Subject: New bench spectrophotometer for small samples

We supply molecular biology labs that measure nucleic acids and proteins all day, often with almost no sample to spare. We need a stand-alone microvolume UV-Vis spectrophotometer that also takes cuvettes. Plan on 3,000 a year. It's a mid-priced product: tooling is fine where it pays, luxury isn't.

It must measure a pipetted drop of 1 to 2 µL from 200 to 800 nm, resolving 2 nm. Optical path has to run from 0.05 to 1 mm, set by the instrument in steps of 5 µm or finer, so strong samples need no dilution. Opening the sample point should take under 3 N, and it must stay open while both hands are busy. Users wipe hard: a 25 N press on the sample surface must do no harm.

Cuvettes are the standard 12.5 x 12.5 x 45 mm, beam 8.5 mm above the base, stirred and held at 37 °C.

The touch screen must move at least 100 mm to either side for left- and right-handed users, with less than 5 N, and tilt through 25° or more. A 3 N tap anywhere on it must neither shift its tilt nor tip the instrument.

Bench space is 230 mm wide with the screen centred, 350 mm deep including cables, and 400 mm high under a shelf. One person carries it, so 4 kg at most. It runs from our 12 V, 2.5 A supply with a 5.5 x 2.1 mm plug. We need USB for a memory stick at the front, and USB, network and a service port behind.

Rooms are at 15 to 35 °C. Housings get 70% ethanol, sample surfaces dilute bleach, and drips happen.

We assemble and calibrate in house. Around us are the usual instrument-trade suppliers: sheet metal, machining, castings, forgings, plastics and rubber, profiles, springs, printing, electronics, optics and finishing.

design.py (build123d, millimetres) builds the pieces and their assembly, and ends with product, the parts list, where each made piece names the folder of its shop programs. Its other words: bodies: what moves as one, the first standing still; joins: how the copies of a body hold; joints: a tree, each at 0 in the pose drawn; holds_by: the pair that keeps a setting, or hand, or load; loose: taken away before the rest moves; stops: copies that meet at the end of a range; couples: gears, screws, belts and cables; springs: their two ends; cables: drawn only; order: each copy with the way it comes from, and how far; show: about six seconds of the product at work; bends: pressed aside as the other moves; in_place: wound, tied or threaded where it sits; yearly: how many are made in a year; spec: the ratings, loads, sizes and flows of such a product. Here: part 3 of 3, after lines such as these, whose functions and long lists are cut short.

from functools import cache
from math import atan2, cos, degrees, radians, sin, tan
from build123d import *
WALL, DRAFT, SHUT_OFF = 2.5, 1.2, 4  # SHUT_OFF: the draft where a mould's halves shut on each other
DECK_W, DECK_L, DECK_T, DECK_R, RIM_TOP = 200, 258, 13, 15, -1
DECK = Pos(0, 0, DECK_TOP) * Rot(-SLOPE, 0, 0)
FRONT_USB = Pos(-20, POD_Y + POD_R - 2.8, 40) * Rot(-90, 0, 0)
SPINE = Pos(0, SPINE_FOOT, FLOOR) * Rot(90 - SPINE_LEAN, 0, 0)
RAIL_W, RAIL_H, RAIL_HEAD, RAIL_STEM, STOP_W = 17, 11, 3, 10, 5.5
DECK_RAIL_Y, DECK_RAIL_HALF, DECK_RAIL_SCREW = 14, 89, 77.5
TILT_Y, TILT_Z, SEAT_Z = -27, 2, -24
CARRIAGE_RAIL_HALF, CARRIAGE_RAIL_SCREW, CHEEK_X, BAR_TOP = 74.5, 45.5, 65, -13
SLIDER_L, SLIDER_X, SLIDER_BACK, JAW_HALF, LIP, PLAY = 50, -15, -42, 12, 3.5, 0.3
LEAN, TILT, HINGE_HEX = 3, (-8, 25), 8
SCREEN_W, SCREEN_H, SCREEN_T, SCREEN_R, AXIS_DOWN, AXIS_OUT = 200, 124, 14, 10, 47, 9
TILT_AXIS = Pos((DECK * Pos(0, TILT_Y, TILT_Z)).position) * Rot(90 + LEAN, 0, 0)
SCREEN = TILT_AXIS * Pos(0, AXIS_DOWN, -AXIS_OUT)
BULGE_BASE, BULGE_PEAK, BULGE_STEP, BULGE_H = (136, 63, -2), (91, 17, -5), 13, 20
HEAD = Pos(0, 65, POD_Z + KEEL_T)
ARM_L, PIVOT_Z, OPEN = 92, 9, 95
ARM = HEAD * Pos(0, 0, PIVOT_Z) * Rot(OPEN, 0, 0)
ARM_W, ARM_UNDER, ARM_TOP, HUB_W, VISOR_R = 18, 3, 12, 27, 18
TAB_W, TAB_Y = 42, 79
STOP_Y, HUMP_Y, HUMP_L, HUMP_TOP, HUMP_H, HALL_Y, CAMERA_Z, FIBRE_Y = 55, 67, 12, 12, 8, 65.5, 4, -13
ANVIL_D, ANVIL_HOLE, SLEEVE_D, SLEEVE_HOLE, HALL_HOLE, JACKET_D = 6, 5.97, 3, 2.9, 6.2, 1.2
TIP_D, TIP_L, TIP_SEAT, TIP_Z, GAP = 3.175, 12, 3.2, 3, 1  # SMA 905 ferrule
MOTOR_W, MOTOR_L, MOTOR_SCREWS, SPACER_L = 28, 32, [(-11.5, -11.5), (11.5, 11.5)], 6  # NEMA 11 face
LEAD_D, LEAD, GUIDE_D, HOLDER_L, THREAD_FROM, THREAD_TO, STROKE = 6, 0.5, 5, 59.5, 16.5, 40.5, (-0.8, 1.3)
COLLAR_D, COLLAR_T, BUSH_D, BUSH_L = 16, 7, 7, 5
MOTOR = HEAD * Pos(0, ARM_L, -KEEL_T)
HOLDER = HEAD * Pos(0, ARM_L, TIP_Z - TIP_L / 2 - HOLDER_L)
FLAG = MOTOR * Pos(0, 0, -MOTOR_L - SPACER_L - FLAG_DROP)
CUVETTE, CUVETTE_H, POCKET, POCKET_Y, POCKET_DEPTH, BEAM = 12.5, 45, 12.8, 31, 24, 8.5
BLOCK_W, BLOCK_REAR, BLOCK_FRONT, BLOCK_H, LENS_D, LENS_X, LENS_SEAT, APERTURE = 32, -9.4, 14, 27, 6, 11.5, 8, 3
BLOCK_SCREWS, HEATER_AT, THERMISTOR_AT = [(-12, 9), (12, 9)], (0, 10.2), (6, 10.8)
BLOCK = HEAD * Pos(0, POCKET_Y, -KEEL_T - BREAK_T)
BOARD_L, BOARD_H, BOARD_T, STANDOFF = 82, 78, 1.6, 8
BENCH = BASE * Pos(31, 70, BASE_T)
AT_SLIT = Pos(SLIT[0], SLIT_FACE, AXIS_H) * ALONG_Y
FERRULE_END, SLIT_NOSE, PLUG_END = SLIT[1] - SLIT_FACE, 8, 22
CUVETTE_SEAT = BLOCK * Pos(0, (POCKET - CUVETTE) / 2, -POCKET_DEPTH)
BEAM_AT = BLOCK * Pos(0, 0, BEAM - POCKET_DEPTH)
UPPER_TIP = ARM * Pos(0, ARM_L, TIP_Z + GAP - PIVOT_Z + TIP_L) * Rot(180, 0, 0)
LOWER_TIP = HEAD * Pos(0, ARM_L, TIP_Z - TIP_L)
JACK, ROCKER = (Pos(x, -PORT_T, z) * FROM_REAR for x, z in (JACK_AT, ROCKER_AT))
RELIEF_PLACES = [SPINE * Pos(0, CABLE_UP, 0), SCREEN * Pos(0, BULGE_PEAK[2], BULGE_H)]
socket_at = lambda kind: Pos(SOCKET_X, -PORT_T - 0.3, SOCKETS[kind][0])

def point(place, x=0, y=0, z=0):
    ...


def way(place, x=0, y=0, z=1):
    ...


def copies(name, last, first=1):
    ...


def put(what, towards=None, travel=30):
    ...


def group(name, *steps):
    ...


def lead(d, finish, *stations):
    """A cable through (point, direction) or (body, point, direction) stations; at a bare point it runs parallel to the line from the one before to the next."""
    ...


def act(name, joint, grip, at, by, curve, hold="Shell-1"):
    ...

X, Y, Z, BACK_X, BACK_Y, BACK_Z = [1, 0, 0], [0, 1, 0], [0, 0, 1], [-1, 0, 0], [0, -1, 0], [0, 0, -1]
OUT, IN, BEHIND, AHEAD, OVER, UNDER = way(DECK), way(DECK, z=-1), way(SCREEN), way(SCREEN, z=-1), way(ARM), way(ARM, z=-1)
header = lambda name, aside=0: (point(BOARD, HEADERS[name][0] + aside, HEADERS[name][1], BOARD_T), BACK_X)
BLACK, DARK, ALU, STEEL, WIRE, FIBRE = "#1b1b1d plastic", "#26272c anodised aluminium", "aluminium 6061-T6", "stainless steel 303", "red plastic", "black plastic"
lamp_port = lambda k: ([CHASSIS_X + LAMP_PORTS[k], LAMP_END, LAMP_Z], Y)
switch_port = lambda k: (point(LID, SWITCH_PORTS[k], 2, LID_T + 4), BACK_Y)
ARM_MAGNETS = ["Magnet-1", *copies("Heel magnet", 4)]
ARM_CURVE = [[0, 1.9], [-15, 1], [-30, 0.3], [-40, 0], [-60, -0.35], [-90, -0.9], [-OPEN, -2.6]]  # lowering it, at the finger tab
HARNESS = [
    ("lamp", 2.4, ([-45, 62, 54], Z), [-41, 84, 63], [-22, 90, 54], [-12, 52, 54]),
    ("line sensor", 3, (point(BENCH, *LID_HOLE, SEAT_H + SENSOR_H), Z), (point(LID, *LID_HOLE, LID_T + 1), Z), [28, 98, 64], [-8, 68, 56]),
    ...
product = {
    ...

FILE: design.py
    "joins": [
        *[[name, "Shell-1", "glue"] for name in [*copies("Foot", 4), "Rating label-1", "Code label-1", "Serial label-1"]],
        *[[name, "Rear strap-1", "glue"] for name in copies("Foot", 6, 5)],
        *[[f"Insert-{k}", host, "press"] for k, host in enumerate(["Fascia-1"] * 2 + ["Carriage-1"] * 2, 1)],  # knurled, and melted in with a hot tip
        *[[f"Heel magnet-{k}", host, "glue"] for k, host in enumerate(["Arm-1"] * 2 + ["Head plate-1"] * 2, 1)],  # unlike poles face each other when the arm is open
        *[[name, "Carriage-1", "glue"] for name in copies("Hinge shaft", 2)],  # the hexagon takes the torque, the glue its play
        *[[name, "Head plate-1", "glue"] for name in [*copies("LED light strip", 2), "Hall sensor-1", "Camera-1", "Diaphragm-1"]],
        *[[name, "Head plate-1", "press"] for name in ["Anvil-1", "Guide bush-1", "Fibre sleeve-1", *copies("Bearing outer ring", 2)]],
        # Retaining compound takes the rings' play once the nuts preload them; nuts, stop, set and motor screws get thread-locker
        *[[name, "Pivot rod-1", "glue"] for name in copies("Pivot nut", 2) + copies("Bearing inner ring", 2)],
        ["Source fibre end-1", "Pedestal tip-1", "glue"], ["Fibre end-1", "Pedestal tip-2", "glue"],  # each is polished flush, its jacket bonded 10 deep in the tip's rear bore
        *[[name, "Cuvette block-1", "glue"] for name in ("Heater-1", "Thermistor-1", "Stirrer-1")],
        *[[name, "Chassis-1", "press"] for name in copies("Standoff", 4)],  # self-clinching, the sheet flows into their groove
        *[[name, "Control board-1", "solder"] for name in ("USB socket-1", "Service socket-1", "Network socket-1")],
        *[[name, "Bench-1", "glue"] for name in ("Collimating mirror-1", "Grating-1", "Line sensor-1")], ["Focusing mirror-1", "Mirror mount-1", "glue"],
        ["Display-1", "Bezel-1", "glue"], ["Strain relief-1", "Shell-1", "snap"], ["Strain relief-2", "Screen back-1", "snap"], ["Cable tie-1", "Strain relief-2", "tie"],
        ["Magnet-1", "Arm stop-1", "glue"], ["Pedestal tip-1", "Tip mount-1", "glue"], ["Pedestal tip-2", "Tip holder-1", "glue"], ["Flag pin-1", "Flag collar-1", "press"],
        ["Front USB socket-1", "Fascia-1", "glue"], ["Cable bush-1", "Bench lid-1", "press"], ["Fibre boot-1", "Arm-1", "press"],
        ["Power switch-1", "Port plate-1", "snap"], ["Cuvette-2", "Shelf-1", "rests"],
        ["Shelf-1", "Fascia-1", "glue"],  # bedded in clear adhesive, which keeps spills from under it
    ],
    "joints": [
        {"name": "arm", "type": "hinge", "on": "frame", "moves": "arm", "at": point(ARM), "axis": X, "range": [-OPEN, 0]},
        {"name": "motor", "type": "hinge", "on": "frame", "moves": "rotor", "at": point(MOTOR, z=-16), "axis": BACK_Z, "range": [360 * v / LEAD for v in STROKE]},
        {"name": "gap", "type": "slide", "on": "frame", "moves": "pedestal", "at": point(HOLDER), "axis": Z, "range": list(STROKE)},  # past 1 the tip lifts the lowered arm off its stop, to find zero
        {"name": "slide", "type": "slide", "on": "frame", "moves": "slider", "at": point(DECK, SLIDER_X, DECK_RAIL_Y, -DECK_T - RAIL_H), "axis": X,
         "range": (SLIDE := [side * (DECK_RAIL_HALF + 0.3 - SLIDER_L / 2) - SLIDER_X for side in (-1, 1)]), "holds_by": ["Slide liner-1", "Deck rail-1"]},
        {"name": "reach", "type": "slide", "on": "slider", "moves": "carriage", "at": point(DECK, SLIDER_X, TILT_Y, SEAT_Z - RAIL_H), "axis": X,
         "range": (REACH := [side * (CARRIAGE_RAIL_HALF + 0.3 - SLIDER_L / 2) + SLIDER_X for side in (-1, 1)]), "holds_by": ["Slide liner-3", "Carriage rail-1"]},
        {"name": "tilt", "type": "hinge", "on": "carriage", "moves": "screen", "at": point(TILT_AXIS), "axis": X, "range": list(TILT), "holds_by": ["Hinge body-1", "Hinge shaft-1"]},
        {"name": "power", "type": "hinge", "on": "frame", "moves": "rocker", "at": point(ROCKER, z=-1), "axis": X, "range": [0, 22], "holds_by": ["Rocker-1", "Power switch-1"]},
        {"name": "cuvette", "type": "slide", "on": "frame", "moves": "cuvette", "at": point(CUVETTE_SEAT), "axis": Z, "range": [0, 160], "loose": True},
        {"name": "cap", "type": "slide", "on": "frame", "moves": "cap", "at": point(socket_at("service"), 5.5), "axis": BACK_Y, "range": [0, 20], "loose": True, "holds_by": ["Socket cap-1", "Service socket-1"]},
    ],
    "stops": [
        {"joint": "arm", "at": -OPEN, "between": ["Arm stop-1", "Anvil-1"]}, {"joint": "arm", "at": 0, "between": ["Arm-1", "Head plate-1"]},
        *[{"joint": "gap", "at": at, "between": ["Flag pin-1", "Guide bracket-1"]} for at in STROKE],
        *[{"joint": "slide", "at": at, "between": ["Slider-1", "Deck-1"]} for at in SLIDE],
        *[{"joint": "reach", "at": at, "between": ["Carriage-1", "Slider-1"]} for at in REACH],
        *[{"joint": "tilt", "at": at, "between": ["Hinge body-1", "Hinge shaft-1"]} for at in TILT],
    ],
    "couples": [{"follows": "gap", "drive": "motor", "ratio": LEAD / 360, "between": ["Tip holder-1", "Stepper rotor-1"]}],
    "springs": [{"copy": "Preload spring-1", "from": ["frame", point(MOTOR, z=-MOTOR_L)], "to": ["pedestal", point(FLAG, z=COLLAR_T / 2)]}],
    "bends": [["Cuvette spring-1", "Cuvette-1"]],
    "cables": [
        lead(8, "black rubber", (point(RELIEF_PLACES[0], z=-WALL), way(SPINE)), (point(RELIEF_PLACES[0], z=11), way(SPINE)), ([-6, -42, 143], [-0.2, -0.65, 0.7]), ([-22, -84, 196], [-0.25, -0.4, 0.9]),
             ("carriage", [-27, -82, 244], [0.25, 0.45, 0.85]), ("screen", point(RELIEF_PLACES[1], z=11), AHEAD), ("screen", point(SCREEN, 0, BULGE_PEAK[2], 4), AHEAD)),
        lead(2, WIRE, ("screen", point(SCREEN, 20, 6, -BOARD_T), AHEAD), ("screen", point(SCREEN, 20, 20, WALL - SCREEN_T + 4.5), AHEAD)),
        *[lead(d, WIRE, *route, header(name)) for name, d, *route in HARNESS],
        *[lead(1.2, WIRE, (point(BLOCK, x, HEATER_AT[1], -BLOCK_H), BACK_Z), ([x, 104, 85], [0, -0.7, -0.7]), [x, 88, 85], [x - 4, 74 + x, 100], [-10, 69 + x, 115], header("heater", x)) for x in (-1.2, 1.2)],
        lead(1.8, WIRE, (point(JACK, 0, -2, -13), Y), (point(ROCKER, 0, 5, -13), BACK_Y)),
        lead(1.8, WIRE, (point(ROCKER, 0, -5, -13), Y), [-18, 23, 26], [-13, 22, 45], header("power", 2)),
        lead(1.8, BLACK, (point(JACK, 0, 3, -13), Y), [-13, 16, 45], header("power", -2)),
        # Quartz fibres in their jackets: from the lamp to the arm and the cuvette, from both to the switch, and on to the slit. They are finished leads, whose 1.25 mm ferrules pass every bore.
        # The thin source fibre bends to 15 at the least and slides in its sleeve as the arm swings; the others bend to 20
        lead(JACKET_D, FIBRE, lamp_port(1), ([-41, 105, 44], [0.56, 0.49, 0.67]), ([-3, 69, 94], [0.16, -0.87, 0.46]), (point(HEAD, 0, FIBRE_Y, -16), Z), (point(HEAD, 0, FIBRE_Y, 2), Z),
             ("arm", point(ARM, 6, 45, 36), way(ARM, 0.02, 1, 0.15)), ("arm", point(ARM, 5, 71.6, 37.9), way(ARM, -0.12, 1, -0.2)), ("arm", point(ARM, 0, ARM_L, ARM_TOP + 2), UNDER), ("arm", point(UPPER_TIP), UNDER)),
        lead(JACKET_D, FIBRE, lamp_port(0), ([-64, 120, 63], [0, 0.24, 0.97]), ([-55, 112, 98], [0.49, -0.58, 0.65]), (point(BEAM_AT, -22), X)),
        lead(JACKET_D, FIBRE, (point(BEAM_AT, 22), X), ([49, 102, 94], [0.44, 0.23, -0.87]), ([49, 100, 65], [-0.36, -0.44, -0.82]), switch_port(2)),
        lead(JACKET_D, FIBRE, ("pedestal", point(LOWER_TIP), BACK_Z), ("pedestal", point(HOLDER), BACK_Z), ([2, 148, 55], [0.14, -0.72, -0.68]), ([25, 92, 52], [0.57, -0.82, 0]), switch_port(1)),
        lead(JACKET_D, FIBRE, (point(BENCH * AT_SLIT, z=PLUG_END), Y), ([8, 165, 42], [0.06, 0.63, 0.78]), ([15, 166, 82], [0.19, -0.56, 0.8]), ([23, 141, 94], [0.24, -0.97, 0]), switch_port(0)),
    ],
    "order": [  # leads and fibres are laid as their ends go in
        put("Shell-1"), put(copies("Foot", 4), BACK_Z), put(["Strain relief-1", "Rating label-1", "Code label-1", "Serial label-1"], BACK_Y),
        group("ports", put("Port plate-1"), put("DC jack-1", Y), put("Jack nut-1", BACK_Y), put(["Power switch-1", "Rocker-1"], BACK_Y)),
        group("board", put("Control board-1"), put(["USB socket-1", "Service socket-1", "Network socket-1"], X)),
        group("lid", put("Bench lid-1"), put(["Cable bush-1", "Fibre switch-1"], Z), put(copies("Switch screw", 2), BACK_Z)),
        group("focuser", put("Mirror mount-1"), put(["Focusing mirror-1", "Tilt screw-1"], Z)),
        group("spectrometer", put("Bench-1"), put("Slit-1", Y), put(copies("Slit screw", 2), Y), put("Slit plug-1", Y), put(["Collimating mirror-1", "Grating-1", "Line sensor-1"], Z), put("@focuser", Z),
              put(copies("Mirror screw", 2), Z), put("@lid", Z), put(copies("Lid screw", 4), Z)),
        group("chassis", put("Chassis-1"), put(copies("Standoff", 4), BACK_X), put("Xenon lamp-1", BACK_X), put(copies("Lamp screw", 2), X), put("@board", X), put(copies("Board screw", 4), X),
              put("@ports", BACK_Y, 40), put(copies("Port screw", 2), BACK_X), put("Socket cap-1", BACK_Y), put("Base plate-1", Y, 140), put("@spectrometer", Y, 140), put(copies("Bench screw", 4), BACK_Z)),
        put("@chassis", OUT, 200),  # the bench screws' heads find their holes in the floor
        put(copies("Washer", 12, 9), BACK_Z), put(copies("Floor screw", 4), BACK_Z), put("Rear strap-1", BACK_Z), put(copies("Strap screw", 4), BACK_Z), put(copies("Foot", 6, 5), BACK_Z), put("Deck-1", OUT), put(copies("Housing screw", 4), OUT),
        group("stop", put("Arm stop-1"), put("Magnet-1", OVER)),
        group("upper pedestal", put("Pedestal tip-1"), put("Source fibre end-1", OVER), put("Tip mount-1", OVER)),
        group("arm", put("Arm-1"), put("@stop", UNDER), put("@upper pedestal", UNDER), put(copies("Mount screw", 2), OVER), put("Fibre boot-1", OVER), put(copies("Heel magnet", 2), way(ARM, y=-1, z=0))),
        group("head", put("Head plate-1"), put("Anvil-1", Z), put(["Hall sensor-1", "Fibre sleeve-1", "Guide bush-1", *copies("Heel magnet", 4, 3)], BACK_Z), put("Camera-1", Y, 50), put("Diaphragm-1", Z),
              put("LED light strip-1", BACK_X), put("LED light strip-2", X),
              put(["Bearing outer ring-1", "Bearing inner ring-1"], X), put(["Bearing outer ring-2", "Bearing inner ring-2"], BACK_X), put("@arm", Z), put("Pivot rod-1", X, 60),
              put("Pivot nut-1", X), put("Pivot nut-2", BACK_X), put("Hub screw-1", UNDER), put("Arm cover-1", BACK_Y), put(copies("Cover screw", 2), UNDER)),
        group("cuvette holder", put("Cuvette block-1"), put("Collimating lens-1", X), put("Collimating lens-2", BACK_X), put(copies("Lens screw", 2), BACK_Y), put("Cuvette spring-1", BACK_Y),
              put("Spring screw-1", BACK_Y), put(["Heater-1", "Thermistor-1", "Stirrer-1"], BACK_Z)),
        group("lower pedestal", put("Pedestal tip-2"), put("Fibre end-1", BACK_Z), put("Tip holder-1", BACK_Z)),
        group("drive", put(["Stepper motor-1", "Stepper rotor-1"]), put("@lower pedestal", BACK_Z, 70)),
        group("flag", put("Flag collar-1"), put("Flag pin-1", BACK_Y)),
        group("guide", put("Guide bracket-1"), put("@flag", Y, 40), put("Home sensor-1", BACK_Y), put(copies("Gate screw", 2), BACK_Y)),
        group("top", put("Fascia-1"), put(copies("Insert", 2), IN), put("Shelf-1", Z, 70), put("Head gasket-1", Z, 70), put("@head", Z, 70), put(copies("Washer", 8, 5), BACK_Z), put(copies("Head screw", 4), BACK_Z),
              put("@drive", BACK_Z, 100), put([*copies("Spacer", 2), "Preload spring-1"], BACK_Z, 80), {"put": ["@guide"], "path": [[0, 0, -20], [12, -30, -60]]}, put(copies("Motor screw", 2), BACK_Z, 110),
              put("Collar screw-1", X, 20), put("Thermal break-1", BACK_Z, 60), put("@cuvette holder", BACK_Z, 60), put(copies("Block screw", 2), BACK_Z, 60),
              put("Front USB socket-1", way(FRONT_USB))),
        put("@top", OUT, 120), put(copies("Housing screw", 8, 5), IN, 12),
        group("slide", put("Slider-1"), put(copies("Slide liner", 4), X, 50), put("Deck rail-1", X, 140), put("Carriage rail-1", X, 140), put(copies("Gib screw", 12), OUT)),
        group("front", put("Bezel-1"), put("Display-1", BEHIND)),
        group("screen", put("Carriage-1"), put(copies("Insert", 4, 3), IN), put("Barrel-1", OUT),
              *[{"put": [f"Hinge body-{k}", f"Hinge shaft-{k}"], "path": [[inward, 0, 0], way(SCREEN, z=-30)]} for k, inward in ((1, -19), (2, 19))], put("Screen back-1", AHEAD),
              put(copies("Washer", 4), AHEAD), put(copies("Hinge screw", 4), AHEAD), put("Barrel screw-1", BEHIND), put("Strain relief-2", BEHIND), {"put": ["Cable tie-1"], "in_place": "tied"}, put("Computer-1", AHEAD),
              put(copies("Computer screw", 4), AHEAD), put("@front", AHEAD), put(copies("Screen screw", 4), BEHIND), put("@slide", IN), put(copies("Carriage rail screw", 2), IN)),
        put("@screen", IN, 30), put(copies("Deck rail screw", 2), IN), put("Cuvette-1", Z, 50), put("Cuvette-2", Z),
    ],
    "spec": {
        "size": [200, 327, 323], "grams": 3800,
        "volts": 12, "watts": 22, "hot": {"Heater-1": 45},  # every load on; the cuvette is held at 37 C
        "mates": [["Cuvette block-1", "cuvette holder"], ["Cuvette-1", "cuvette"]],
        "wetted": [*copies("Pedestal tip", 2), "Source fibre end-1", "Fibre end-1", "Diaphragm-1"], "meets": ["water", "ethanol", "bleach"], "range_c": [15, 37],
        "work": [{"drive": "motor", "by": "motor", "out": "gap", "travel": STROKE[1] - STROKE[0], "newtons": 10, "rated": 40}],
        "loads": [{"on": "Pedestal tip-2", "newtons": 30, "way": BACK_Z, "at": point(LOWER_TIP, z=TIP_L)}, {"on": "Display-1", "newtons": 5, "way": BEHIND, "at": point(SCREEN, 0, 40, -SCREEN_T)}],
        "acts": [
            act("key press", "power", "Rocker-1", point(ROCKER, 0, 5, 2.5), ["the switch's own toggle spring"], [[22, 0], [13, 4], [9, -1], [0, 2]]),
            act("slide the screen", "slide", "Bezel-1", point(SCREEN, -SCREEN_W / 2, 0, -7), [[name, "Deck rail-1"] for name in copies("Slide liner", 2)], [[0, 0], [1, 4], [3, 3.5], [SLIDE[1], 3.5]]),
            act("tilt the screen", "tilt", "Bezel-1", point(SCREEN, 0, SCREEN_H / 2 - 2, -SCREEN_T), ["bought torque hinges"], [[0, 0], [1, 5], [TILT[1], 4]]),
            act("pull the cuvette", "cuvette", "Cuvette-1", point(CUVETTE_SEAT, z=CUVETTE_H - 3), [["Cuvette spring-1", "Cuvette-1"]], [[0, 0.6], [6, 0.6], [9, 0.06], [40, 0.06]]),
            act("insert the cuvette", "cuvette", "Cuvette-1", point(CUVETTE_SEAT, z=CUVETTE_H - 3), [["Cuvette spring-1", "Cuvette-1"]], [[40, -0.06], [12, -0.06], [8, 0.7], [6, 0.5], [0, 0.5]]),
            {"act": "pipette the drop", "mate": "tip 10", "hold": "Shell-1", "at": point(LOWER_TIP, z=TIP_L), "by": ["the tip touches the pedestal"], "curve": [[0, 0], [0.5, 0.2]], "source": "worked"},
            act("lower the arm", "arm", "Arm cover-1", point(ARM, TAB_W / 2 - 4, TAB_Y, ARM_TOP), ARM_MAGNETS, ARM_CURVE),
            act("raise the arm", "arm", "Arm cover-1", point(ARM, TAB_W / 2 - 4, TAB_Y, ARM_TOP), ARM_MAGNETS, [[angle, -force] for angle, force in ARM_CURVE[::-1]]),
            {"act": "wipe the pedestals", "mate": "lab wipe", "hold": "Shell-1", "at": point(LOWER_TIP, z=TIP_L), "by": ["the wipe's friction"], "curve": [[0, 0], [2, 2], [15, 2]], "source": "worked"},
            act("pull the service cap", "cap", "Socket cap-1", point(socket_at("service"), 5.5, -1), [["Socket cap-1", "Service socket-1"]], [[0, 7], [4, 1], [5, 0], [20, 0]]),
            {"act": "plug in a memory stick", "mate": "USB-A plug", "hold": "Shell-1", "at": point(FRONT_USB), "by": ["the bought socket's springs"], "curve": [[0, 0], [3, 15], [6, 10], [9, 12]], "source": "worked"},
        ],
    },
    "show": [
        {"move": {"tilt": 12, "slide": -45, "reach": -45}, "seconds": 1}, {"move": {"arm": -OPEN}, "seconds": 1.2}, {"light": True, "seconds": 0.4}, {"move": {"motor": 680}, "seconds": 0.8},
        {"move": {"motor": 0}, "seconds": 0.6}, {"move": {"arm": 0}, "seconds": 1}, {"move": {"cuvette": 34}, "seconds": 0.7}, {"move": {"cuvette": 0, "tilt": 0, "slide": 0, "reach": 0}, "seconds": 0.9},
    ],
}
